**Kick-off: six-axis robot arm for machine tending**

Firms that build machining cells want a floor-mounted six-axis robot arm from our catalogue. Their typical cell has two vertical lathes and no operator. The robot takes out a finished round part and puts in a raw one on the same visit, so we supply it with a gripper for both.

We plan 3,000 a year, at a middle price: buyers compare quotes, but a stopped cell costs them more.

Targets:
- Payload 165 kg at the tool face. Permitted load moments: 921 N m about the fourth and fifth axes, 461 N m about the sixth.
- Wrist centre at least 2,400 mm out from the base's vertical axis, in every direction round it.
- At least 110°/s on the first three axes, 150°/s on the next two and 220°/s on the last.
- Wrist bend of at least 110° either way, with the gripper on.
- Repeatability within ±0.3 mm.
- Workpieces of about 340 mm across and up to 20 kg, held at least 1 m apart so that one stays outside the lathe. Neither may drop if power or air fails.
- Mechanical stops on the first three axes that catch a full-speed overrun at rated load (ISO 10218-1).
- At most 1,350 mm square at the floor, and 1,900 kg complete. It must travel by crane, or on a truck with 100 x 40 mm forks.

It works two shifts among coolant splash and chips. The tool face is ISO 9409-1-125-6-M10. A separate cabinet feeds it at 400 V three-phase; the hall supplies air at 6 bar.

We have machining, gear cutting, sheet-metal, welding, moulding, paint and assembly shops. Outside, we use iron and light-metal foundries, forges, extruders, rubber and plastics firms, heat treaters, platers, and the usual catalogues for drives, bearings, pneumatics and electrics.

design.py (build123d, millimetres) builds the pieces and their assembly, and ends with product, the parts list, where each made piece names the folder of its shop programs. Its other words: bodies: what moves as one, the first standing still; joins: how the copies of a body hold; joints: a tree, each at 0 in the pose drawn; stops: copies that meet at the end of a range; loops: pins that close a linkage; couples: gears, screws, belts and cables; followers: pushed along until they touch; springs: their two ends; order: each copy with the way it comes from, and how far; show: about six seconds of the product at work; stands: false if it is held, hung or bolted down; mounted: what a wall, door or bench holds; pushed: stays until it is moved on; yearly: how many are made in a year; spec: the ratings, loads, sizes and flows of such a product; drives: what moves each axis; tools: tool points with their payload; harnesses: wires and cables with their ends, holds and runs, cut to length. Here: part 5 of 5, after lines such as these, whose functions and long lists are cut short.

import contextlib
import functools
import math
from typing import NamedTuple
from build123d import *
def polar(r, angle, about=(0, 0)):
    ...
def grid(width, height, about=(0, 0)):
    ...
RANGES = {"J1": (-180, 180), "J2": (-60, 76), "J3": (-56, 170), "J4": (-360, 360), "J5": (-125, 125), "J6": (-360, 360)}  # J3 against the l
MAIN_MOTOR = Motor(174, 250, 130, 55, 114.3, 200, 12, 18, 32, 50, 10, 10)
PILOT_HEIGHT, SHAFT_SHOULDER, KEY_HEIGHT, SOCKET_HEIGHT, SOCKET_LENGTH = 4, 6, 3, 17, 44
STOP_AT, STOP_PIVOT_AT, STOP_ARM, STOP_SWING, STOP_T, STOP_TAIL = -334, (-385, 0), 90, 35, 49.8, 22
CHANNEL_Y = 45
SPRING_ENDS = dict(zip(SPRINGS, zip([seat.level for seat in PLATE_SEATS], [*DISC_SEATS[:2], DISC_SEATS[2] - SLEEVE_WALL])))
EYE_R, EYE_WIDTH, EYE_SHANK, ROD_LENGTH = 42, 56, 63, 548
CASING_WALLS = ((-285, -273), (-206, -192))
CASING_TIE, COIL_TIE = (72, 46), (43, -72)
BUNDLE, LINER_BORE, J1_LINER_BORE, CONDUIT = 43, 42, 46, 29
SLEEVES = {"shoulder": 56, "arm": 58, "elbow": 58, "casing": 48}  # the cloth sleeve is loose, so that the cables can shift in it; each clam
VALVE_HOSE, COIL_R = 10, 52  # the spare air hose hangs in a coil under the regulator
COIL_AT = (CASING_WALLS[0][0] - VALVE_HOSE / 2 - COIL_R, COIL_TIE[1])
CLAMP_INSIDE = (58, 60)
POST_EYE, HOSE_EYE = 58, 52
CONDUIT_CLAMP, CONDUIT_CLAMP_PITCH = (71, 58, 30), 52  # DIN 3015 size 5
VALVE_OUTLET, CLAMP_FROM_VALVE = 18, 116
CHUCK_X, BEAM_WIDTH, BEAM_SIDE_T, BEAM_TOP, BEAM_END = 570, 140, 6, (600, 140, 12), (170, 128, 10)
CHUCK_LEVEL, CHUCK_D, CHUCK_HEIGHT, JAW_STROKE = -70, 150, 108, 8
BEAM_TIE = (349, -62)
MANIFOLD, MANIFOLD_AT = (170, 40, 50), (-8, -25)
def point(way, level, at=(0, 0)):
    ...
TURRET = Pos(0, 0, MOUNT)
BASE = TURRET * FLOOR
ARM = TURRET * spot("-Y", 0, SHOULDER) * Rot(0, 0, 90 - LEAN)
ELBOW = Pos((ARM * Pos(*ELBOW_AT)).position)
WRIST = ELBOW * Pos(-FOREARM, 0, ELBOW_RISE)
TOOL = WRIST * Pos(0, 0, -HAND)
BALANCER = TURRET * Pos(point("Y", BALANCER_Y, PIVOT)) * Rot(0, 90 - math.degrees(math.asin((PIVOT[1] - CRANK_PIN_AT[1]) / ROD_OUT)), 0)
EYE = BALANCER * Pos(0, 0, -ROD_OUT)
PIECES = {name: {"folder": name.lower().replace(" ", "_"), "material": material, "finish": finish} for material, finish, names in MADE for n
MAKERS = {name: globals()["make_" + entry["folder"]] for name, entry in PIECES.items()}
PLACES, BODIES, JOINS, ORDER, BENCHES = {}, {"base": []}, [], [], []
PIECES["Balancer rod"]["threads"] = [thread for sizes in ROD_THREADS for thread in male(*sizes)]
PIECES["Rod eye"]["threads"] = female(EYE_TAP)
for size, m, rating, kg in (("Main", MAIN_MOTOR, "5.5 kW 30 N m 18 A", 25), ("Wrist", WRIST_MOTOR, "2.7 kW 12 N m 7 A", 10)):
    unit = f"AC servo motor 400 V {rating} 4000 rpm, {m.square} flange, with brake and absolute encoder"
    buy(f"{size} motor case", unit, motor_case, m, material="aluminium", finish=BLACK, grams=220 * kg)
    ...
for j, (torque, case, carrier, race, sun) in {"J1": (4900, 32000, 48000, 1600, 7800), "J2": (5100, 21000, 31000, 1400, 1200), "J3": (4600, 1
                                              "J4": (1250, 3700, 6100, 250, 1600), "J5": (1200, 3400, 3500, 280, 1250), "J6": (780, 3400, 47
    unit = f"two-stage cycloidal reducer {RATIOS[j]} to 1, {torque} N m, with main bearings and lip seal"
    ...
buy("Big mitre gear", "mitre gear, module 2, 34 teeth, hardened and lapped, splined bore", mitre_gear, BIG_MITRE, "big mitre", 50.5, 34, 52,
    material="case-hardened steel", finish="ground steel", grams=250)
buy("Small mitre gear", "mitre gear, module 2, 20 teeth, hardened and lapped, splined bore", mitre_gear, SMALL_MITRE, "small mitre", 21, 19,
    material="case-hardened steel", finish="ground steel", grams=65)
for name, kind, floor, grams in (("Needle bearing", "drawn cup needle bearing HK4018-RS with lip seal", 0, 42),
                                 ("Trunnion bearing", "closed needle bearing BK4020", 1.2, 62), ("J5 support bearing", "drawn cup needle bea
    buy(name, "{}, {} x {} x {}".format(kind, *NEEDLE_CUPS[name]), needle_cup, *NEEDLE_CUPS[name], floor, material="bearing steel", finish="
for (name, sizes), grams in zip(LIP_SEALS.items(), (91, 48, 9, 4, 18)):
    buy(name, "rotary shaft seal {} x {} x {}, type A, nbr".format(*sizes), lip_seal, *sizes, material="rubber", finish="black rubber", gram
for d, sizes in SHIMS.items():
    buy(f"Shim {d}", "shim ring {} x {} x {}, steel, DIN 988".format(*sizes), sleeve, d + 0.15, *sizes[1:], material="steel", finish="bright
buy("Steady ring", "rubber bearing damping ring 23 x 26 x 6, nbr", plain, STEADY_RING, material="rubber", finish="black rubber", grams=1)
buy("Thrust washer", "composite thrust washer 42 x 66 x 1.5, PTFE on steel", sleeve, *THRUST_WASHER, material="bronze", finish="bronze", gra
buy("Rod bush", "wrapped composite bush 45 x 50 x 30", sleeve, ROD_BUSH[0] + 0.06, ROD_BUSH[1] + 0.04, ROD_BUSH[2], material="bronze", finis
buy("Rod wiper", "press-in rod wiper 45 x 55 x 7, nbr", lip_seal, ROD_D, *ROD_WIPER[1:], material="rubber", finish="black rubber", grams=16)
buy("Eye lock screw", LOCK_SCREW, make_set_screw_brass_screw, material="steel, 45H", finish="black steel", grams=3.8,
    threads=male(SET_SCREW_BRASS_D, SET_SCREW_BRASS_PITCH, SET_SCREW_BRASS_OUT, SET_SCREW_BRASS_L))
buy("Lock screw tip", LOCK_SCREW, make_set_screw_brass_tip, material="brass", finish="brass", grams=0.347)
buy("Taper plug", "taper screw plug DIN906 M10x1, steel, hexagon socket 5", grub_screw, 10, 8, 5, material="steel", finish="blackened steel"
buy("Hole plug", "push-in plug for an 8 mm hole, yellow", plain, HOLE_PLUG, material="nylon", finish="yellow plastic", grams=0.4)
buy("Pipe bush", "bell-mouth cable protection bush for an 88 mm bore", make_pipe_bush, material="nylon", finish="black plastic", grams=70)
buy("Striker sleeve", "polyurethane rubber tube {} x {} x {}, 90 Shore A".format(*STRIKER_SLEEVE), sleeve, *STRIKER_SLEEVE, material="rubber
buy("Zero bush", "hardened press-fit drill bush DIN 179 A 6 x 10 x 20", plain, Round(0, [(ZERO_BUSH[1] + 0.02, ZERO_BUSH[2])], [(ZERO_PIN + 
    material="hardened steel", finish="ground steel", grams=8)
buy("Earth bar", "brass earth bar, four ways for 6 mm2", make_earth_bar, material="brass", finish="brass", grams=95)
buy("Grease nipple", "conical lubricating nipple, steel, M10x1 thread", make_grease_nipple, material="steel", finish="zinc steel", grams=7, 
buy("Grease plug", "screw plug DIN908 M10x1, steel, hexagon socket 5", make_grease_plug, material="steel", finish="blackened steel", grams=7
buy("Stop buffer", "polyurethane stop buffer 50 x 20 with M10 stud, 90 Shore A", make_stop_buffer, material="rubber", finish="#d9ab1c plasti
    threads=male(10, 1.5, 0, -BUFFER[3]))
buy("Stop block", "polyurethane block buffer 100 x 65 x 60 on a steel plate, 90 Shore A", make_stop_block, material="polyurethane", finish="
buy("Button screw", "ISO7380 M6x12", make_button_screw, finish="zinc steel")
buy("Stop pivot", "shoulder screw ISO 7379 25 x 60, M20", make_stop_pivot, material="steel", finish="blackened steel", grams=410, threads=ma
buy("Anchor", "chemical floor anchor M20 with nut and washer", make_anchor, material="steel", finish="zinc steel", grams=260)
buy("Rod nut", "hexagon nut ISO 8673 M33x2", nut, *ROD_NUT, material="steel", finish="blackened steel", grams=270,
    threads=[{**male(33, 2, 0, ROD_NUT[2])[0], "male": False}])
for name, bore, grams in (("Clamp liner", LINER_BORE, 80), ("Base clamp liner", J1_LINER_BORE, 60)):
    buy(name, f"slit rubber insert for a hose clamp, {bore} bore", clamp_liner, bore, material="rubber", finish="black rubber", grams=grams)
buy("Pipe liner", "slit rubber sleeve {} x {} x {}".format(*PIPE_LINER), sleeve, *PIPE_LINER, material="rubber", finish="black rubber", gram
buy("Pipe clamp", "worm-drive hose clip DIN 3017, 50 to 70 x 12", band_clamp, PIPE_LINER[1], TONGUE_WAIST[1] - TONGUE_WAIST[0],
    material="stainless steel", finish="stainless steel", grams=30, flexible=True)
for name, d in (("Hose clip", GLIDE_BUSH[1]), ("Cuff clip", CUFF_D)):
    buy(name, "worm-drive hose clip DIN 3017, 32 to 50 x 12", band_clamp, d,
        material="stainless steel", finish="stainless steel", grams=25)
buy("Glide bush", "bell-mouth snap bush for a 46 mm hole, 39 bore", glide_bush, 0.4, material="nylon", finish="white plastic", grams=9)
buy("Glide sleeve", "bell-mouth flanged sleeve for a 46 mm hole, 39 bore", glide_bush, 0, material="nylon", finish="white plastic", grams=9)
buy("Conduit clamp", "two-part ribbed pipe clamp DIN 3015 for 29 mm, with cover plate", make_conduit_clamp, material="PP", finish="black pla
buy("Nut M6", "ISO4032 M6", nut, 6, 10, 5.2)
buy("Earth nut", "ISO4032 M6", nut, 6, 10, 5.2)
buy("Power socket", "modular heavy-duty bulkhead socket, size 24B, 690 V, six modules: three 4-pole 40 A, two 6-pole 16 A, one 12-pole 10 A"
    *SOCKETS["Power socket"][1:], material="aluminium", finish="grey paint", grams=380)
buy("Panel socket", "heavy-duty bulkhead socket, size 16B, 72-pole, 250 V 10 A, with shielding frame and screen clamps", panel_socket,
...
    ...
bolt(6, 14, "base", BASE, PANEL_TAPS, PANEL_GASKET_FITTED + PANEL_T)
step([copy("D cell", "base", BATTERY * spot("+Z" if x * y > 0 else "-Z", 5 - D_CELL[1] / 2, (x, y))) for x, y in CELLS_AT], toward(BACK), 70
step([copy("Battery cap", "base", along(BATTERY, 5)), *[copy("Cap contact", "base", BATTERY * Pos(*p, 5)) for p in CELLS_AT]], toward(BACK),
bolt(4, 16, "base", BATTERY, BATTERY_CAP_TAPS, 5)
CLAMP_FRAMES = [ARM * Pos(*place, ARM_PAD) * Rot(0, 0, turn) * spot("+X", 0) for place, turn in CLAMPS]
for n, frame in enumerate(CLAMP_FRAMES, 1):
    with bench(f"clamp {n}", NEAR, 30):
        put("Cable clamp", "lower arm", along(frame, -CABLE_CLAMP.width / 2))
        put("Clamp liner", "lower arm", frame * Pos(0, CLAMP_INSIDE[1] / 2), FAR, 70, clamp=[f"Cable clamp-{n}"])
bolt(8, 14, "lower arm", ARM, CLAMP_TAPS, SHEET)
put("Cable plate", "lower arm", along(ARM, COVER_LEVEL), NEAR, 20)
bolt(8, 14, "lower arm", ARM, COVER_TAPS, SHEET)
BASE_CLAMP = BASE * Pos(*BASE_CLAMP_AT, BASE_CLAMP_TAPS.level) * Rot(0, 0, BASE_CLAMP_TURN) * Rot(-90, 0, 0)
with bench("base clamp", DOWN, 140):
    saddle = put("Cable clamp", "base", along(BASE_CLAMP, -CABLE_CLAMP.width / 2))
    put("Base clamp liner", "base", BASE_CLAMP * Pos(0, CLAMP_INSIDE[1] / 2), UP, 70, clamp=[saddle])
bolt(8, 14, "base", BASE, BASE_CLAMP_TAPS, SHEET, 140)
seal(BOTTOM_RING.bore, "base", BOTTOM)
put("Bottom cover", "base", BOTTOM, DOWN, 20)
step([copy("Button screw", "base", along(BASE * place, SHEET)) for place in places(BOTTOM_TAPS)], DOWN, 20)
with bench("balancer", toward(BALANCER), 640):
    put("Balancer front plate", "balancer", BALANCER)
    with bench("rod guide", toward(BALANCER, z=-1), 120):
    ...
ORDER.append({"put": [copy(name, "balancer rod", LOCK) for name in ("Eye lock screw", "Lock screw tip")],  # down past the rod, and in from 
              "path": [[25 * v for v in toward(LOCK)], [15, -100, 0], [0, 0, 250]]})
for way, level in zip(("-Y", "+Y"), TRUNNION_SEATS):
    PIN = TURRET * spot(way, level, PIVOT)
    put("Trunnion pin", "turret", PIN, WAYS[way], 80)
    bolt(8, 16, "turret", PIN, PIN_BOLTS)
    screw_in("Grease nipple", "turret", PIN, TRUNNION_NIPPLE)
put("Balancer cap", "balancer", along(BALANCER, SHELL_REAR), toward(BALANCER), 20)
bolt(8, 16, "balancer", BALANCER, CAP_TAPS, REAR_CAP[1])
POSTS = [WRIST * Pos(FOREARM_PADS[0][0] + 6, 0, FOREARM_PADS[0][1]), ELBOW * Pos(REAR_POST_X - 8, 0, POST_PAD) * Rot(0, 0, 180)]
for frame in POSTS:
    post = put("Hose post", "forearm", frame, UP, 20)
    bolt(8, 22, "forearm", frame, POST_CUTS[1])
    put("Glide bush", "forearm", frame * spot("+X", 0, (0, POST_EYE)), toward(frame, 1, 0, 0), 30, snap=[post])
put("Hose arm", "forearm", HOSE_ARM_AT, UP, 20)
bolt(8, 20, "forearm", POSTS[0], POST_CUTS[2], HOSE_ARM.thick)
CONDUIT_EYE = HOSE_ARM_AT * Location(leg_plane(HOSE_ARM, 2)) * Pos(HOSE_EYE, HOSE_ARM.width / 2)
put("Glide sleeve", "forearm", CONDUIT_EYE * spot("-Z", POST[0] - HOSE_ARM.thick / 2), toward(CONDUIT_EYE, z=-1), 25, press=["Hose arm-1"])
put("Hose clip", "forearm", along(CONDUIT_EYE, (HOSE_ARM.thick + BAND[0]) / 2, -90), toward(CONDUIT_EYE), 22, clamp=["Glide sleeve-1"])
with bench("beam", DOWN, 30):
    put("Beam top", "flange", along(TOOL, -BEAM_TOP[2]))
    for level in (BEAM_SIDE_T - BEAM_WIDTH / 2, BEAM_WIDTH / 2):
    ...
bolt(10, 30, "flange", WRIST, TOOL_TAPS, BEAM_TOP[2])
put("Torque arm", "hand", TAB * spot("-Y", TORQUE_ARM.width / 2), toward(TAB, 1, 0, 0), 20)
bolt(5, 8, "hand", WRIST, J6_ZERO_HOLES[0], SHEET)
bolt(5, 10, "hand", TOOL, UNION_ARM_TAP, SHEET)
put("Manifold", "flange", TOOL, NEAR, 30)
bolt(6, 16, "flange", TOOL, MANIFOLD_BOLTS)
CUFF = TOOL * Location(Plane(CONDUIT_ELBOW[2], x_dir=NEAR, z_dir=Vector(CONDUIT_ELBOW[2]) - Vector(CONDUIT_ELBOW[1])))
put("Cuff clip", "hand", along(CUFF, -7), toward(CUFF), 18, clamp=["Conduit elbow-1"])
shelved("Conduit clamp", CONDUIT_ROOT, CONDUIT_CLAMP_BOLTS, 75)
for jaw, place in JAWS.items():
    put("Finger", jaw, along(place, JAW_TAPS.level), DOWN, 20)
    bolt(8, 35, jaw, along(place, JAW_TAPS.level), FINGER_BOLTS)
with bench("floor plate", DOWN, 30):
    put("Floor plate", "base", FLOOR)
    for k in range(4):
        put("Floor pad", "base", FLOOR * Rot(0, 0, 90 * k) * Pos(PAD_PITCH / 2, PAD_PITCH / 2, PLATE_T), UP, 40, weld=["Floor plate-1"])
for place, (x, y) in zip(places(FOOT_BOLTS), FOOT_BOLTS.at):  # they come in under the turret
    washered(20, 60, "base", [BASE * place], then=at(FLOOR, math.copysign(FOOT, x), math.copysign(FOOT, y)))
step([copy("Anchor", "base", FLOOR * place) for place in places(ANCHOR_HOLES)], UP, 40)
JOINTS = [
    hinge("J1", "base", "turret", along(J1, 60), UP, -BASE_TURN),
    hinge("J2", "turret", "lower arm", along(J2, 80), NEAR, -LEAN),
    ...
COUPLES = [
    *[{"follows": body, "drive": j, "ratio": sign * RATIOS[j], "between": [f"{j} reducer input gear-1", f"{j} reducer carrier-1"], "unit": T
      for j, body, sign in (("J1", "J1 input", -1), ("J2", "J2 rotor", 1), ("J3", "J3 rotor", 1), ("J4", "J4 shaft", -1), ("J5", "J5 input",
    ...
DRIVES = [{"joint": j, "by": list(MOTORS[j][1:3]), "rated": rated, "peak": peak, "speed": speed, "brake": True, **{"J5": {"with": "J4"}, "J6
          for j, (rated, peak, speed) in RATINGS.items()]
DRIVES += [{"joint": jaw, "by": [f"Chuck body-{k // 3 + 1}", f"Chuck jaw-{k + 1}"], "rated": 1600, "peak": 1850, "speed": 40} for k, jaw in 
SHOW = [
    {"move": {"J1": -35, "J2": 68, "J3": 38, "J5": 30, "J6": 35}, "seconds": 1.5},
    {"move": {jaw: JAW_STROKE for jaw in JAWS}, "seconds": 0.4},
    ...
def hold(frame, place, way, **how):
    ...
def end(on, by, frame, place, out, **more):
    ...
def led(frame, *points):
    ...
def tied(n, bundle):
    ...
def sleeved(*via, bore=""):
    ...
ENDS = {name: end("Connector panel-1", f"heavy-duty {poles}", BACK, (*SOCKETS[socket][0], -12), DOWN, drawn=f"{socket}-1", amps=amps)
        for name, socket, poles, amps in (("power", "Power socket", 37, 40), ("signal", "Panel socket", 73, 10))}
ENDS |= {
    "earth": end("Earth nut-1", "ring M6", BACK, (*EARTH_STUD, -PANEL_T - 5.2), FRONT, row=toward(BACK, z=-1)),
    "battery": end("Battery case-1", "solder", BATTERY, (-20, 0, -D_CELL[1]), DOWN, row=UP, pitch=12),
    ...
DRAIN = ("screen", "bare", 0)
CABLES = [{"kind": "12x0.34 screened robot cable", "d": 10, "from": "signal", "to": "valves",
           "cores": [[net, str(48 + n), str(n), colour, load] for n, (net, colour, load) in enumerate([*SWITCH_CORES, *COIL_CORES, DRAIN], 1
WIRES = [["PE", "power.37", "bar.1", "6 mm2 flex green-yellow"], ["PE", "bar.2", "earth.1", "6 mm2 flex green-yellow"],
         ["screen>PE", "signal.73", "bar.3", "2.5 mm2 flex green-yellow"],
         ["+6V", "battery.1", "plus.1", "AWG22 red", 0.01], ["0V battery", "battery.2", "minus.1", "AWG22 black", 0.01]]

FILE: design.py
for k, j in enumerate(RANGES):
    case, _, _, frame, m = MOTORS[j]
    cores, d, amps = ("6x4 ETFE", 11.7, 18) if m is MAIN_MOTOR else ("6x2.5", 12, 7)
    for name, plug, side in (("power", "M23 6", -1), ("encoder", "M17 8", 1)):
        ENDS[f"{j} {name}"] = end(case, plug, frame, (m.square / 2 + SOCKET_HEIGHT, 17 * side, SOCKET_LENGTH - m.length), UP, keyed="length of the branch",
                                  **({"exit": FRONT} if j in ("J1", "J3") else {"exit": DOWN} if (j, name) == ("J2", "power") else {}))
    power = [(f"{j} U", 4 * k + 1, "brown", amps), (f"{j} V", 4 * k + 2, "black", amps), ("PE", 4 * k + 4, "green-yellow", 0),
             (f"{j} brake+", 25 + 2 * k, "red 0.75 mm2", 0.4), (f"{j} brake-", 26 + 2 * k, "blue 0.75 mm2", 0.4), (f"{j} W", 4 * k + 3, "grey", amps)]
    signal = [("+5V", "red", 0.3), ("0V", "blue", 0.3), (f"{j} data+", "green", 0.02), (f"{j} data-", "yellow", 0.02), ("+6V", "pink", 0.001),
              ("0V battery", "grey", 0.001), DRAIN]
    CABLES += [{"kind": f"{cores} screened torsion robot cable 600 V", "d": d, "from": "power", "to": f"{j} power",
                "cores": [[net, str(pin), str(n), colour, load] for n, (net, pin, colour, load) in enumerate(power, 1)]},
               {"kind": "6x0.5 screened twisted-pair robot cable", "d": 9, "from": "signal", "to": f"{j} encoder",
                "cores": [[net, str(8 * k + n), str(n), colour, load] for n, (net, colour, load) in enumerate(signal, 1)]}]
    WIRES += [["+6V", "plus.1", f"signal.{8 * k + 5}", "AWG22 red", 0.001], ["0V battery", "minus.1", f"signal.{8 * k + 6}", "AWG22 black", 0.001]]
HOLDS = {
    "box": hold(BASE, (225, 20, 104), (-5, 3, 0)),
    "base": hold(BASE_CLAMP, (0, CLAMP_INSIDE[1] / 2, 0), UP, by="Base clamp liner-1", after="@base clamp"),
    "pipe": hold(PIPE_CLAMP, (0, 0, 0), UP, by="Pipe liner-1", after="@pipe clamp"),
    "deck": tied(1, BUNDLE),
    "cheek": tied(2, 32),
    "shoulder": hold(TURRET, (-150, -265, 498), FRONT, tie="Turret cable bracket-1"),
    **{f"arm {n}": hold(frame, (0, CLAMP_INSIDE[1] / 2, 0), UP, by=f"Clamp liner-{n}", after=f"@clamp {n}") for n, frame in enumerate(CLAMP_FRAMES, 1)},
    "elbow": hold(ELBOW, (-238, -234, 268), (-7, 6, 2), tie="Elbow cable bracket-1"),
    "casing": hold(ELBOW, (CASING_WALLS[0][1] + SLEEVES["casing"] / 2, *CASING_TIE), FAR, tie="Elbow casing-1"),
    "wrist motors": hold(ELBOW, (-228, 190, 215), UP),
}
RUNS = [
    sleeved("power", 240, "box"), sleeved("signal", 250, *led(BASE, (320, -45, 62)), "box"), ["air", 220, "box"],
    ["earth", 245, *led(BASE, (400, -8, 44)), "box"],
    ["bar", 250, *led(BASE, (340, -100, 50), (315, -50, 56)), "box"], ["battery", 180, "box"], ["plus", 97, "box"], ["minus", 98, "box"],
    sleeved("box", 157, "base"),
    # J1 winds a loose, sleeved coil, which glides on the base's bottom cover
    sleeved("base", 1380, *led(BASE, (0, 180, 85), (-135, 135, 58), (-195, 0, 42), (-138, -142, 36), (-10, -200, 35), (105, -160, 35), (110, -70, 48), (35, -14, 105),
                               (3, -3, 200)), "pipe"),
    sleeved("pipe", 268, *led(TURRET, (-8, 18, 442), (-42, 52, 472), (-76, 88, 474), (-108, 120, 464)), "cheek"),
    ["cheek", 320, *led(TURRET, (-208, 152, 466), (-246, 178, 522), (-212, 160, 580)), "J1 power"],
    ["cheek", 285, *led(TURRET, (-215, 150, 485), (-215, 175, 560)), "J1 encoder"],
    ["cheek", 325, *led(TURRET, (-235, 165, 465), (-222, 228, 520)), "J2 power"],
    ["cheek", 365, *led(TURRET, (-222, 108, 500), (-195, 112, 590), (-200, 160, 675)), "J2 encoder"],
    sleeved("pipe", 163, *led(TURRET, (-4, -28, 448)), "deck", 240, *led(TURRET, (-35, -198, 480), (-80, -256, 492)), "shoulder"),
    sleeved("shoulder", 650, *led(TURRET, (-252, -262, 485), (-335, -258, 500), (-369, -256, 570), (-350, -255, 660), (-281, -251, 775)), "arm 1", bore=SLEEVES["shoulder"]),
    sleeved("arm 1", 614, *led(ARM, (355, CHANNEL_Y, 202), (492, CHANNEL_Y, 202), (635, CHANNEL_Y, 202), (760, 40, 240)), "arm 2", bore=SLEEVES["arm"]),
    sleeved("arm 2", 715, *led(ELBOW, (-57, -250, -126), (20, -250, -98), (56, -250, -20), (26, -250, 46), (-31, -250, 98), (-110, -252, 158), (-180, -252, 212)), "elbow",
            bore=SLEEVES["elbow"]),
    sleeved("elbow", 440, *led(ELBOW, (-278, -190, 268), (-272, -142, 232), (-246, -108, 174), (-239, -72, 130), (-240, -15, 80)), "casing", bore=SLEEVES["casing"]),
    ["casing", 220, *led(ELBOW, (-215, 170, 28)), "J3 power"], ["casing", 240, *led(ELBOW, (-215, 175, 5)), "J3 encoder"],
    ["casing", 310, *led(ELBOW, (-255, 165, 35), (-325, 130, 15)), "regulator"],
    ["casing", 530, *led(ELBOW, (-245, 180, 65), (-210, 260, 140), (-200, 305, 230), (-245, 305, 308)), "valves"],
    ["casing", 320, *led(ELBOW, (-222, 178, 95), (-160, 180, 165)), "J5 power"], ["casing", 300, *led(ELBOW, (-212, 175, 85), (-150, 175, 135)), "J5 encoder"],
    sleeved("casing", 252, *led(ELBOW, (-240, 175, 85)), "wrist motors"),
    ["wrist motors", 215, *led(ELBOW, (-190, 180, 295)), "J4 power"], ["wrist motors", 205, *led(ELBOW, (-195, 182, 268)), "J4 encoder"],
    ["wrist motors", 465, *led(ELBOW, (-215, 175, 335), (-205, 100, 372), (-190, 0, 368), (-140, -60, 348)), "J6 power"],
    ["wrist motors", 440, *led(ELBOW, (-200, 175, 335), (-188, 100, 372), (-172, 15, 368), (-125, -28, 346)), "J6 encoder"],
]


def coiled(start, stop, y):
    return [point("Y", y, polar(COIL_R, angle, COIL_AT)) for angle in range(start, stop + 1, 45)]


def hoses(count, d, start, stop):
    return [{"kind": "black PU hose", "d": d, "from": start, "to": stop} for _ in range(count)]


HARNESSES = [
    {"name": "Arm", "after": "Panel gasket-1", "ends": ENDS, "holds": HOLDS, "runs": RUNS, "wires": WIRES, "cables": CABLES + hoses(1, 12, "air", "regulator")},
    {"name": "Valve air",
     "ends": {"regulator": end("Regulator-1", "fitting", REGULATOR, (0, 8, 52), UP), "valves": end("Valve block-1", "fitting", VALVE, (22, -26, 22), REAR)},
     "holds": {f"turn {n}": hold(ELBOW, *coiled(0, 0, y), UP, tie="Elbow casing-1") for n, (y, z) in enumerate(grid(VALVE_HOSE, 0, COIL_TIE), 1)},
     "runs": [["regulator", 275, *led(ELBOW, (-380, 0, -12), (-392, 6, -42), *coiled(180, 315, 22)), "turn 1",
               round(2 * math.pi * COIL_R), *led(ELBOW, *coiled(45, 315, COIL_TIE[0])), "turn 2",
               630, *led(ELBOW, (-290, 76, -30), (-288, 135, -15), (-262, 215, 25), (-236, 262, 130), (-218, 284, 235), (-255, 282, 291)), "valves"]],
     "cables": hoses(1, VALVE_HOSE, "regulator", "valves")},
    # The smooth conduit is clamped beside the valves and clipped to the union's elbow, and glides in three nylon bushes. J4 and J5 draw up to
    # 650 mm from a loop that hangs on the far side of the wrist motors; the loop's weight and stiffness draw it back
    {"name": "Tool air", "after": "Manifold-1",
     "ends": {"valves": end("Valve block-1", "fitting", VALVE, (22, VALVE_OUTLET, CONDUIT_CLAMP[1] / 2), REAR),
              "union": end("Conduit elbow-1", "fitting", CUFF, (0, 0, 0), UP)},
     "holds": {"root": hold(CONDUIT_ROOT, (0, 0, CONDUIT_CLAMP[1] / 2), REAR, by="Conduit clamp-1", after="Conduit clamp-1")},
     "runs": [{"via": ["valves", 95, "root",
                       2850, *led(ELBOW, (-230, 435, 255), (-110, 505, 130), (20, 470, 65), (100, 335, 160), (80, 190, 325), (-40, 65, 412), (-183, 10, 420)),
                       *led(POSTS[1], (-20, 0, POST_EYE), (40, 0, POST_EYE)), *led(WRIST, (820, 0, 160), (660, 0, 136)),
                       *led(POSTS[0], (40, 0, POST_EYE), (-20, 0, POST_EYE)), *led(WRIST, (373, 0, 168)),
                       at(CONDUIT_EYE), *led(WRIST, (124, 0, 266), (-5, -10, 220), (-86, -38, 145), (-108, -70, 51), (-82, -134, -68)), "union"],
               "cover": f"red sleeve {CONDUIT - 1}"}],
     "cables": [*hoses(4, 6, "valves", "union"), {"kind": "6x0.25 robot sensor cable", "d": 5.5, "from": "valves", "to": "union", "amps": 0.05}]},
]
for n, (side, way) in enumerate((("front", -1), ("rear", 1)), 1):
    port = MANIFOLD_AT[0] + way * MANIFOLD[0] / 2
    HARNESSES.append({
        "name": f"Air to the {side} gripper",
        "ends": {"manifold": end("Manifold-1", "fitting", TOOL, (port, -82, MANIFOLD_AT[1]), (way, 0, 0)),
                 "gripper": end(f"Chuck body-{n}", "fitting", TOOL, (way * (CHUCK_X - CHUCK_D / 2), 0, CHUCK_LEVEL - 50), (-way, 0, 0))},
        "holds": {"beam": hold(TOOL, (way * BEAM_TIE[0], -BEAM_WIDTH / 2 - 7, BEAM_TIE[1]), REAR, tie="Beam side-1")},
        "runs": [{"via": ["manifold", BEAM_TIE[0] + 6 - abs(port), "beam", 215, *led(TOOL, (way * 395, -82, -80), (way * 415, -62, -114), (way * 445, -12, -122)), "gripper"],
                  "cover": "spiral"}],
        "cables": [*hoses(2, 6, "manifold", "gripper"), {"kind": "4x0.25 sensor cable", "d": 4.5, "from": "manifold", "to": "gripper", "amps": 0.03}]})


@functools.cache
def piece(name):
    return MAKERS[name]()

if __name__ == "__main__":
    assembly = Compound(children=[
        *[place * piece("Base") for place in PLACES["Base"]],  # Base
        *[place * piece("Earth bar") for place in PLACES["Earth bar"]],  # Earth bar
        *[place * piece("Screw M6x20") for place in PLACES["Screw M6x20"]],  # Screw M6x20
        *[place * piece("Taper plug") for place in PLACES["Taper plug"]],  # Taper plug
        *[place * piece("Cable pipe") for place in PLACES["Cable pipe"]],  # Cable pipe
        *[place * piece("O ring 101") for place in PLACES["O ring 101"]],  # O ring 101
        *[place * piece("Pipe bush") for place in PLACES["Pipe bush"]],  # Pipe bush
        *[place * piece("Dowel 10x20") for place in PLACES["Dowel 10x20"]],  # Dowel 10x20
        *[place * piece("J1 reducer case") for place in PLACES["J1 reducer case"]],  # J1 reducer case
        *[place * piece("J1 reducer carrier") for place in PLACES["J1 reducer carrier"]],  # J1 reducer carrier
        *[place * piece("J1 reducer main bearing") for place in PLACES["J1 reducer main bearing"]],  # J1 reducer main bearing
        *[place * piece("J1 reducer input gear") for place in PLACES["J1 reducer input gear"]],  # J1 reducer input gear
        *[place * piece("O ring 425") for place in PLACES["O ring 425"]],  # O ring 425
        *[place * piece("O ring 350") for place in PLACES["O ring 350"]],  # O ring 350
        *[place * piece("Screw M16x130") for place in PLACES["Screw M16x130"]],  # Screw M16x130
        *[place * piece("J1 centre gear") for place in PLACES["J1 centre gear"]],  # J1 centre gear
        *[place * piece("Screw M8x35") for place in PLACES["Screw M8x35"]],  # Screw M8x35
        *[place * piece("Bearing 6822 inner ring") for place in PLACES["Bearing 6822 inner ring"]],  # Bearing 6822 inner ring
        *[place * piece("Bearing 6822 outer ring") for place in PLACES["Bearing 6822 outer ring"]],  # Bearing 6822 outer ring
        *[place * piece("Swing stop") for place in PLACES["Swing stop"]],  # Swing stop
        *[place * piece("Striker pin") for place in PLACES["Striker pin"]],  # Striker pin
        *[place * piece("Striker sleeve") for place in PLACES["Striker sleeve"]],  # Striker sleeve
        *[place * piece("Stop pivot") for place in PLACES["Stop pivot"]],  # Stop pivot
        *[place * piece("Fork foot") for place in PLACES["Fork foot"]],  # Fork foot
        *[place * piece("Fork pocket") for place in PLACES["Fork pocket"]],  # Fork pocket
        *[place * piece("Screw M12x40") for place in PLACES["Screw M12x40"]],  # Screw M12x40
        *[place * piece("Turret") for place in PLACES["Turret"]],  # Turret
        *[place * piece("Hole plug") for place in PLACES["Hole plug"]],  # Hole plug
        *[place * piece("Oil seal") for place in PLACES["Oil seal"]],  # Oil seal
        *[place * piece("Stop dog") for place in PLACES["Stop dog"]],  # Stop dog
        *[place * piece("Screw M16x45") for place in PLACES["Screw M16x45"]],  # Screw M16x45
        *[place * piece("Tie bracket") for place in PLACES["Tie bracket"]],  # Tie bracket
        *[place * piece("Screw M8x14") for place in PLACES["Screw M8x14"]],  # Screw M8x14
        *[place * piece("Screw M12x50") for place in PLACES["Screw M12x50"]],  # Screw M12x50
        *[place * piece("Grease nipple") for place in PLACES["Grease nipple"]],  # Grease nipple
        *[place * piece("Stop block") for place in PLACES["Stop block"]],  # Stop block
        *[place * piece("Screw M10x20") for place in PLACES["Screw M10x20"]],  # Screw M10x20
        *[place * piece("Lower arm") for place in PLACES["Lower arm"]],  # Lower arm
        *[place * piece("Grease plug") for place in PLACES["Grease plug"]],  # Grease plug
        *[place * piece("Rod eye") for place in PLACES["Rod eye"]],  # Rod eye
        *[place * piece("Needle bearing") for place in PLACES["Needle bearing"]],  # Needle bearing
        *[place * piece("Crank pin") for place in PLACES["Crank pin"]],  # Crank pin
        *[place * piece("Screw M8x16") for place in PLACES["Screw M8x16"]],  # Screw M8x16
        *[place * piece("J2 reducer case") for place in PLACES["J2 reducer case"]],  # J2 reducer case
        *[place * piece("J2 reducer carrier") for place in PLACES["J2 reducer carrier"]],  # J2 reducer carrier
        *[place * piece("J2 reducer main bearing") for place in PLACES["J2 reducer main bearing"]],  # J2 reducer main bearing
        *[place * piece("O ring 320") for place in PLACES["O ring 320"]],  # O ring 320
        *[place * piece("O ring 200") for place in PLACES["O ring 200"]],  # O ring 200
        *[place * piece("Screw M12x55") for place in PLACES["Screw M12x55"]],  # Screw M12x55
        *[place * piece("Main motor case") for place in PLACES["Main motor case"]],  # Main motor case
        *[place * piece("Main motor stator") for place in PLACES["Main motor stator"]],  # Main motor stator
        *[place * piece("Main motor brake") for place in PLACES["Main motor brake"]],  # Main motor brake
        *[place * piece("Main motor encoder") for place in PLACES["Main motor encoder"]],  # Main motor encoder
        *[place * piece("Main motor cap") for place in PLACES["Main motor cap"]],  # Main motor cap
        *[place * piece("Main motor rotor") for place in PLACES["Main motor rotor"]],  # Main motor rotor
        *[place * piece("O ring 119") for place in PLACES["O ring 119"]],  # O ring 119
        *[place * piece("J1 pinion") for place in PLACES["J1 pinion"]],  # J1 pinion
        *[place * piece("Washer M10") for place in PLACES["Washer M10"]],  # Washer M10
        *[place * piece("Screw M10x25") for place in PLACES["Screw M10x25"]],  # Screw M10x25
        *[place * piece("Screw M12x35") for place in PLACES["Screw M12x35"]],  # Screw M12x35
        *[place * piece("J2 reducer input gear") for place in PLACES["J2 reducer input gear"]],  # J2 reducer input gear
        *[place * piece("Screw M10x30") for place in PLACES["Screw M10x30"]],  # Screw M10x30
        *[place * piece("Elbow casing") for place in PLACES["Elbow casing"]],  # Elbow casing
        *[place * piece("J3 reducer case") for place in PLACES["J3 reducer case"]],  # J3 reducer case
        *[place * piece("J3 reducer carrier") for place in PLACES["J3 reducer carrier"]],  # J3 reducer carrier
        *[place * piece("J3 reducer main bearing") for place in PLACES["J3 reducer main bearing"]],  # J3 reducer main bearing
        *[place * piece("O ring 290") for place in PLACES["O ring 290"]],  # O ring 290
        *[place * piece("O ring 175") for place in PLACES["O ring 175"]],  # O ring 175
        *[place * piece("Stop buffer") for place in PLACES["Stop buffer"]],  # Stop buffer
        *[place * piece("J3 reducer input gear") for place in PLACES["J3 reducer input gear"]],  # J3 reducer input gear
        *[place * piece("O ring 180") for place in PLACES["O ring 180"]],  # O ring 180
        *[place * piece("Forearm") for place in PLACES["Forearm"]],  # Forearm
        *[place * piece("J4 drive shaft") for place in PLACES["J4 drive shaft"]],  # J4 drive shaft
        *[place * piece("J4 shaft seal") for place in PLACES["J4 shaft seal"]],  # J4 shaft seal
        *[place * piece("Bearing 6012 inner ring") for place in PLACES["Bearing 6012 inner ring"]],  # Bearing 6012 inner ring
        *[place * piece("Bearing 6012 outer ring") for place in PLACES["Bearing 6012 outer ring"]],  # Bearing 6012 outer ring
        *[place * piece("Circlip 60") for place in PLACES["Circlip 60"]],  # Circlip 60
        *[place * piece("J4 gear") for place in PLACES["J4 gear"]],  # J4 gear
        *[place * piece("Circlip 58") for place in PLACES["Circlip 58"]],  # Circlip 58
        *[place * piece("J5 drive shaft") for place in PLACES["J5 drive shaft"]],  # J5 drive shaft
        *[place * piece("Bearing 6807 inner ring") for place in PLACES["Bearing 6807 inner ring"]],  # Bearing 6807 inner ring
        *[place * piece("Bearing 6807 outer ring") for place in PLACES["Bearing 6807 outer ring"]],  # Bearing 6807 outer ring
        *[place * piece("J5 shaft seal") for place in PLACES["J5 shaft seal"]],  # J5 shaft seal
        *[place * piece("J5 gear") for place in PLACES["J5 gear"]],  # J5 gear
        *[place * piece("Circlip 34") for place in PLACES["Circlip 34"]],  # Circlip 34
        *[place * piece("J6 drive shaft") for place in PLACES["J6 drive shaft"]],  # J6 drive shaft
        *[place * piece("Bearing 6703 inner ring") for place in PLACES["Bearing 6703 inner ring"]],  # Bearing 6703 inner ring
        *[place * piece("Bearing 6703 outer ring") for place in PLACES["Bearing 6703 outer ring"]],  # Bearing 6703 outer ring
        *[place * piece("Steady ring") for place in PLACES["Steady ring"]],  # Steady ring
        *[place * piece("J6 shaft seal") for place in PLACES["J6 shaft seal"]],  # J6 shaft seal
        *[place * piece("J6 gear") for place in PLACES["J6 gear"]],  # J6 gear
        *[place * piece("Circlip 17") for place in PLACES["Circlip 17"]],  # Circlip 17
        *[place * piece("Bearing 6001 inner ring") for place in PLACES["Bearing 6001 inner ring"]],  # Bearing 6001 inner ring
        *[place * piece("Bearing 6001 outer ring") for place in PLACES["Bearing 6001 outer ring"]],  # Bearing 6001 outer ring
        *[place * piece("Screw M10x35") for place in PLACES["Screw M10x35"]],  # Screw M10x35
        *[place * piece("Wrist motor case") for place in PLACES["Wrist motor case"]],  # Wrist motor case
        *[place * piece("Wrist motor stator") for place in PLACES["Wrist motor stator"]],  # Wrist motor stator
        *[place * piece("Wrist motor brake") for place in PLACES["Wrist motor brake"]],  # Wrist motor brake
        *[place * piece("Wrist motor encoder") for place in PLACES["Wrist motor encoder"]],  # Wrist motor encoder
        *[place * piece("Wrist motor cap") for place in PLACES["Wrist motor cap"]],  # Wrist motor cap
        *[place * piece("Wrist motor rotor") for place in PLACES["Wrist motor rotor"]],  # Wrist motor rotor
        *[place * piece("O ring 115") for place in PLACES["O ring 115"]],  # O ring 115
        *[place * piece("J6 pinion") for place in PLACES["J6 pinion"]],  # J6 pinion
        *[place * piece("Washer M8") for place in PLACES["Washer M8"]],  # Washer M8
        *[place * piece("Screw M8x25") for place in PLACES["Screw M8x25"]],  # Screw M8x25
        *[place * piece("Screw M8x22") for place in PLACES["Screw M8x22"]],  # Screw M8x22
        *[place * piece("J5 pinion") for place in PLACES["J5 pinion"]],  # J5 pinion
        *[place * piece("J4 pinion") for place in PLACES["J4 pinion"]],  # J4 pinion
        *[place * piece("J4 reducer case") for place in PLACES["J4 reducer case"]],  # J4 reducer case
        *[place * piece("J4 reducer carrier") for place in PLACES["J4 reducer carrier"]],  # J4 reducer carrier
        *[place * piece("J4 reducer main bearing") for place in PLACES["J4 reducer main bearing"]],  # J4 reducer main bearing
        *[place * piece("J4 reducer input gear") for place in PLACES["J4 reducer input gear"]],  # J4 reducer input gear
        *[place * piece("O ring 156") for place in PLACES["O ring 156"]],  # O ring 156
        *[place * piece("O ring 100") for place in PLACES["O ring 100"]],  # O ring 100
        *[place * piece("Screw M8x30") for place in PLACES["Screw M8x30"]],  # Screw M8x30
        *[place * piece("Wrist housing") for place in PLACES["Wrist housing"]],  # Wrist housing
        *[place * piece("J5 support bearing") for place in PLACES["J5 support bearing"]],  # J5 support bearing
        *[place * piece("J5 pivot seal") for place in PLACES["J5 pivot seal"]],  # J5 pivot seal
        *[place * piece("J5 wrist shaft") for place in PLACES["J5 wrist shaft"]],  # J5 wrist shaft
        *[place * piece("Shim 40") for place in PLACES["Shim 40"]],  # Shim 40
        *[place * piece("Big mitre gear") for place in PLACES["Big mitre gear"]],  # Big mitre gear
        *[place * piece("Circlip 40") for place in PLACES["Circlip 40"]],  # Circlip 40
        *[place * piece("Bearing 5903 inner ring") for place in PLACES["Bearing 5903 inner ring"]],  # Bearing 5903 inner ring
        *[place * piece("Bearing 5903 outer ring") for place in PLACES["Bearing 5903 outer ring"]],  # Bearing 5903 outer ring
        *[place * piece("Shaft spacer") for place in PLACES["Shaft spacer"]],  # Shaft spacer
        *[place * piece("J6 wrist shaft") for place in PLACES["J6 wrist shaft"]],  # J6 wrist shaft
        *[place * piece("Shim 17") for place in PLACES["Shim 17"]],  # Shim 17
        *[place * piece("Small mitre gear") for place in PLACES["Small mitre gear"]],  # Small mitre gear
        *[place * piece("Washer M5") for place in PLACES["Washer M5"]],  # Washer M5
        *[place * piece("Screw M5x8") for place in PLACES["Screw M5x8"]],  # Screw M5x8
        *[place * piece("Bearing 6010 inner ring") for place in PLACES["Bearing 6010 inner ring"]],  # Bearing 6010 inner ring
        *[place * piece("Bearing 6010 outer ring") for place in PLACES["Bearing 6010 outer ring"]],  # Bearing 6010 outer ring
        *[place * piece("Neck spacer") for place in PLACES["Neck spacer"]],  # Neck spacer
        *[place * piece("Circlip 50") for place in PLACES["Circlip 50"]],  # Circlip 50
        *[place * piece("Neck retainer") for place in PLACES["Neck retainer"]],  # Neck retainer
        *[place * piece("Screw M8x45") for place in PLACES["Screw M8x45"]],  # Screw M8x45
        *[place * piece("Tilting housing") for place in PLACES["Tilting housing"]],  # Tilting housing
        *[place * piece("J5 reducer case") for place in PLACES["J5 reducer case"]],  # J5 reducer case
        *[place * piece("J5 reducer carrier") for place in PLACES["J5 reducer carrier"]],  # J5 reducer carrier
        *[place * piece("J5 reducer main bearing") for place in PLACES["J5 reducer main bearing"]],  # J5 reducer main bearing
        *[place * piece("J5 reducer input gear") for place in PLACES["J5 reducer input gear"]],  # J5 reducer input gear
        *[place * piece("O ring 144") for place in PLACES["O ring 144"]],  # O ring 144
        *[place * piece("O ring 107") for place in PLACES["O ring 107"]],  # O ring 107
        *[place * piece("Screw M8x70") for place in PLACES["Screw M8x70"]],  # Screw M8x70
        *[place * piece("Round cover") for place in PLACES["Round cover"]],  # Round cover
        *[place * piece("Screw M5x16") for place in PLACES["Screw M5x16"]],  # Screw M5x16
        *[place * piece("Bearing cartridge") for place in PLACES["Bearing cartridge"]],  # Bearing cartridge
        *[place * piece("O ring 41") for place in PLACES["O ring 41"]],  # O ring 41
        *[place * piece("Cross shaft") for place in PLACES["Cross shaft"]],  # Cross shaft
        *[place * piece("Screw M4x12") for place in PLACES["Screw M4x12"]],  # Screw M4x12
        *[place * piece("Idler pin") for place in PLACES["Idler pin"]],  # Idler pin
        *[place * piece("Wrist idler") for place in PLACES["Wrist idler"]],  # Wrist idler
        *[place * piece("Bearing 6902 inner ring") for place in PLACES["Bearing 6902 inner ring"]],  # Bearing 6902 inner ring
        *[place * piece("Bearing 6902 outer ring") for place in PLACES["Bearing 6902 outer ring"]],  # Bearing 6902 outer ring
        *[place * piece("Wrist spur gear") for place in PLACES["Wrist spur gear"]],  # Wrist spur gear
        *[place * piece("Side gasket") for place in PLACES["Side gasket"]],  # Side gasket
        *[place * piece("Side cover") for place in PLACES["Side cover"]],  # Side cover
        *[place * piece("Screw M6x14") for place in PLACES["Screw M6x14"]],  # Screw M6x14
        *[place * piece("J6 reducer case") for place in PLACES["J6 reducer case"]],  # J6 reducer case
        *[place * piece("J6 reducer carrier") for place in PLACES["J6 reducer carrier"]],  # J6 reducer carrier
        *[place * piece("J6 reducer main bearing") for place in PLACES["J6 reducer main bearing"]],  # J6 reducer main bearing
        *[place * piece("J6 reducer input gear") for place in PLACES["J6 reducer input gear"]],  # J6 reducer input gear
        *[place * piece("O ring 133") for place in PLACES["O ring 133"]],  # O ring 133
        *[place * piece("O ring 62") for place in PLACES["O ring 62"]],  # O ring 62
        *[place * piece("Screw M8x50") for place in PLACES["Screw M8x50"]],  # Screw M8x50
        *[place * piece("Tool flange") for place in PLACES["Tool flange"]],  # Tool flange
        *[place * piece("Dowel 4x12") for place in PLACES["Dowel 4x12"]],  # Dowel 4x12
        *[place * piece("Zero plate") for place in PLACES["Zero plate"]],  # Zero plate
        *[place * piece("Zero bush") for place in PLACES["Zero bush"]],  # Zero bush
        *[place * piece("Screw M5x12") for place in PLACES["Screw M5x12"]],  # Screw M5x12
        *[place * piece("Turret cable bracket") for place in PLACES["Turret cable bracket"]],  # Turret cable bracket
        *[place * piece("Elbow cable bracket") for place in PLACES["Elbow cable bracket"]],  # Elbow cable bracket
        *[place * piece("Regulator") for place in PLACES["Regulator"]],  # Regulator
        *[place * piece("Conduit bracket") for place in PLACES["Conduit bracket"]],  # Conduit bracket
        *[place * piece("Valve block") for place in PLACES["Valve block"]],  # Valve block
        *[place * piece("Nut M6") for place in PLACES["Nut M6"]],  # Nut M6
        *[place * piece("Panel gasket") for place in PLACES["Panel gasket"]],  # Panel gasket
        *[place * piece("Pipe bracket") for place in PLACES["Pipe bracket"]],  # Pipe bracket
        *[place * piece("Pipe liner") for place in PLACES["Pipe liner"]],  # Pipe liner
        *[place * piece("Pipe clamp") for place in PLACES["Pipe clamp"]],  # Pipe clamp
        *[place * piece("Connector panel") for place in PLACES["Connector panel"]],  # Connector panel
        *[place * piece("Power socket") for place in PLACES["Power socket"]],  # Power socket
        *[place * piece("Panel socket") for place in PLACES["Panel socket"]],  # Panel socket
        *[place * piece("Battery contact") for place in PLACES["Battery contact"]],  # Battery contact
        *[place * piece("Battery case") for place in PLACES["Battery case"]],  # Battery case
        *[place * piece("Screw M4x10") for place in PLACES["Screw M4x10"]],  # Screw M4x10
        *[place * piece("Air inlet") for place in PLACES["Air inlet"]],  # Air inlet
        *[place * piece("Inlet nut") for place in PLACES["Inlet nut"]],  # Inlet nut
        *[place * piece("Earth nut") for place in PLACES["Earth nut"]],  # Earth nut
        *[place * piece("D cell") for place in PLACES["D cell"]],  # D cell
        *[place * piece("Battery cap") for place in PLACES["Battery cap"]],  # Battery cap
        *[place * piece("Cap contact") for place in PLACES["Cap contact"]],  # Cap contact
        *[place * piece("Screw M4x16") for place in PLACES["Screw M4x16"]],  # Screw M4x16
        *[place * piece("Cable clamp") for place in PLACES["Cable clamp"]],  # Cable clamp
        *[place * piece("Clamp liner") for place in PLACES["Clamp liner"]],  # Clamp liner
        *[place * piece("Cable plate") for place in PLACES["Cable plate"]],  # Cable plate
        *[place * piece("Base clamp liner") for place in PLACES["Base clamp liner"]],  # Base clamp liner
        *[place * piece("O ring 520") for place in PLACES["O ring 520"]],  # O ring 520
        *[place * piece("Bottom cover") for place in PLACES["Bottom cover"]],  # Bottom cover
        *[place * piece("Button screw") for place in PLACES["Button screw"]],  # Button screw
        *[place * piece("Balancer front plate") for place in PLACES["Balancer front plate"]],  # Balancer front plate
        *[place * piece("Rod guide") for place in PLACES["Rod guide"]],  # Rod guide
        *[place * piece("Rod bush") for place in PLACES["Rod bush"]],  # Rod bush
        *[place * piece("Rod wiper") for place in PLACES["Rod wiper"]],  # Rod wiper
        *[place * piece("Screw M6x16") for place in PLACES["Screw M6x16"]],  # Screw M6x16
        *[place * piece("Balancer rod") for place in PLACES["Balancer rod"]],  # Balancer rod
        *[place * piece("Outer spring") for place in PLACES["Outer spring"]],  # Outer spring
        *[place * piece("Middle spring") for place in PLACES["Middle spring"]],  # Middle spring
        *[place * piece("Inner spring") for place in PLACES["Inner spring"]],  # Inner spring

        *[place * piece("Spring guide") for place in PLACES["Spring guide"]],  # Spring guide
        *[place * piece("Spring disc") for place in PLACES["Spring disc"]],  # Spring disc
        *[place * piece("Rod nut") for place in PLACES["Rod nut"]],  # Rod nut
        *[place * piece("Balancer shell") for place in PLACES["Balancer shell"]],  # Balancer shell
        *[place * piece("Screw M12x45") for place in PLACES["Screw M12x45"]],  # Screw M12x45
        *[place * piece("Trunnion bearing") for place in PLACES["Trunnion bearing"]],  # Trunnion bearing
        *[place * piece("Thrust washer") for place in PLACES["Thrust washer"]],  # Thrust washer
        *[place * piece("Eye lock screw") for place in PLACES["Eye lock screw"]],  # Eye lock screw
        *[place * piece("Lock screw tip") for place in PLACES["Lock screw tip"]],  # Lock screw tip
        *[place * piece("Trunnion pin") for place in PLACES["Trunnion pin"]],  # Trunnion pin
        *[place * piece("Balancer cap") for place in PLACES["Balancer cap"]],  # Balancer cap
        *[place * piece("Hose post") for place in PLACES["Hose post"]],  # Hose post
        *[place * piece("Glide bush") for place in PLACES["Glide bush"]],  # Glide bush
        *[place * piece("Hose arm") for place in PLACES["Hose arm"]],  # Hose arm
        *[place * piece("Screw M8x20") for place in PLACES["Screw M8x20"]],  # Screw M8x20
        *[place * piece("Glide sleeve") for place in PLACES["Glide sleeve"]],  # Glide sleeve
        *[place * piece("Hose clip") for place in PLACES["Hose clip"]],  # Hose clip
        *[place * piece("Beam top") for place in PLACES["Beam top"]],  # Beam top
        *[place * piece("Beam side") for place in PLACES["Beam side"]],  # Beam side
        *[place * piece("Beam lid") for place in PLACES["Beam lid"]],  # Beam lid
        *[place * piece("Beam bottom") for place in PLACES["Beam bottom"]],  # Beam bottom
        *[place * piece("Chuck plate") for place in PLACES["Chuck plate"]],  # Chuck plate
        *[place * piece("Chuck body") for place in PLACES["Chuck body"]],  # Chuck body
        *[place * piece("Chuck jaw") for place in PLACES["Chuck jaw"]],  # Chuck jaw
        *[place * piece("Centring plug") for place in PLACES["Centring plug"]],  # Centring plug
        *[place * piece("Union rotor") for place in PLACES["Union rotor"]],  # Union rotor
        *[place * piece("Union stator") for place in PLACES["Union stator"]],  # Union stator
        *[place * piece("Conduit elbow") for place in PLACES["Conduit elbow"]],  # Conduit elbow
        *[place * piece("Screw M5x20") for place in PLACES["Screw M5x20"]],  # Screw M5x20
        *[place * piece("Torque arm") for place in PLACES["Torque arm"]],  # Torque arm
        *[place * piece("Screw M5x10") for place in PLACES["Screw M5x10"]],  # Screw M5x10
        *[place * piece("Manifold") for place in PLACES["Manifold"]],  # Manifold
        *[place * piece("Cuff clip") for place in PLACES["Cuff clip"]],  # Cuff clip
        *[place * piece("Conduit clamp") for place in PLACES["Conduit clamp"]],  # Conduit clamp
        *[place * piece("Screw M6x75") for place in PLACES["Screw M6x75"]],  # Screw M6x75
        *[place * piece("Finger") for place in PLACES["Finger"]],  # Finger
        *[place * piece("Floor plate") for place in PLACES["Floor plate"]],  # Floor plate
        *[place * piece("Floor pad") for place in PLACES["Floor pad"]],  # Floor pad
        *[place * piece("Washer M20") for place in PLACES["Washer M20"]],  # Washer M20
        *[place * piece("Screw M20x60") for place in PLACES["Screw M20x60"]],  # Screw M20x60
        *[place * piece("Anchor") for place in PLACES["Anchor"]],  # Anchor
    ])

product = {
    "name": "Six-axis industrial robot arm, 165 kg",
    "yearly": 3000,
    "pieces": PIECES,
    "bodies": BODIES,
    "joins": JOINS,
    "joints": JOINTS,
    "couples": COUPLES,
    "loops": [{"between": ["balancer rod", "lower arm"], "at": at(EYE), "axis": list(FAR)}],
    "followers": [{"joint": "swing stop", "between": [STRIKER, "Stop dog-1"], "pushed": True}],
    "stops": [{"joint": "swing stop", "at": side * STOP_SWING, "between": ["Striker pin-1", "Base-1"]} for side in (-1, 1)],
    "springs": [{"copy": f"{name}-1", "from": ["balancer", at(BALANCER, z=plate)], "to": ["balancer rod", at(EYE, z=ROD_LENGTH + disc)]}
                for name, (plate, disc) in SPRING_ENDS.items()],
    "drives": DRIVES,
    "tools": [{"on": "Tool flange-1", "at": at(TOOL), "payload_kg": 165}],
    "harnesses": HARNESSES,
    "order": ORDER,
    "show": SHOW,
    "stands": False,
    "mounted": ["Floor plate-1", *[f"Anchor-{n}" for n in range(1, 5)]],
    "spec": {"grams": 1170000 + 365000 + 35000, "volts": 400,  # the arm, with the floor plate and the gripper as estimated
             "mates": [["Tool flange-1", "PCD 125"]],
             "loads": [{"on": "Tool flange-1", "newtons": 1620, "way": list(DOWN), "at": at(TOOL)},
                       *[{"joint": j, "newton_metres": moment} for j, moment in (("J4", 921), ("J5", 921), ("J6", 461))]]},
}
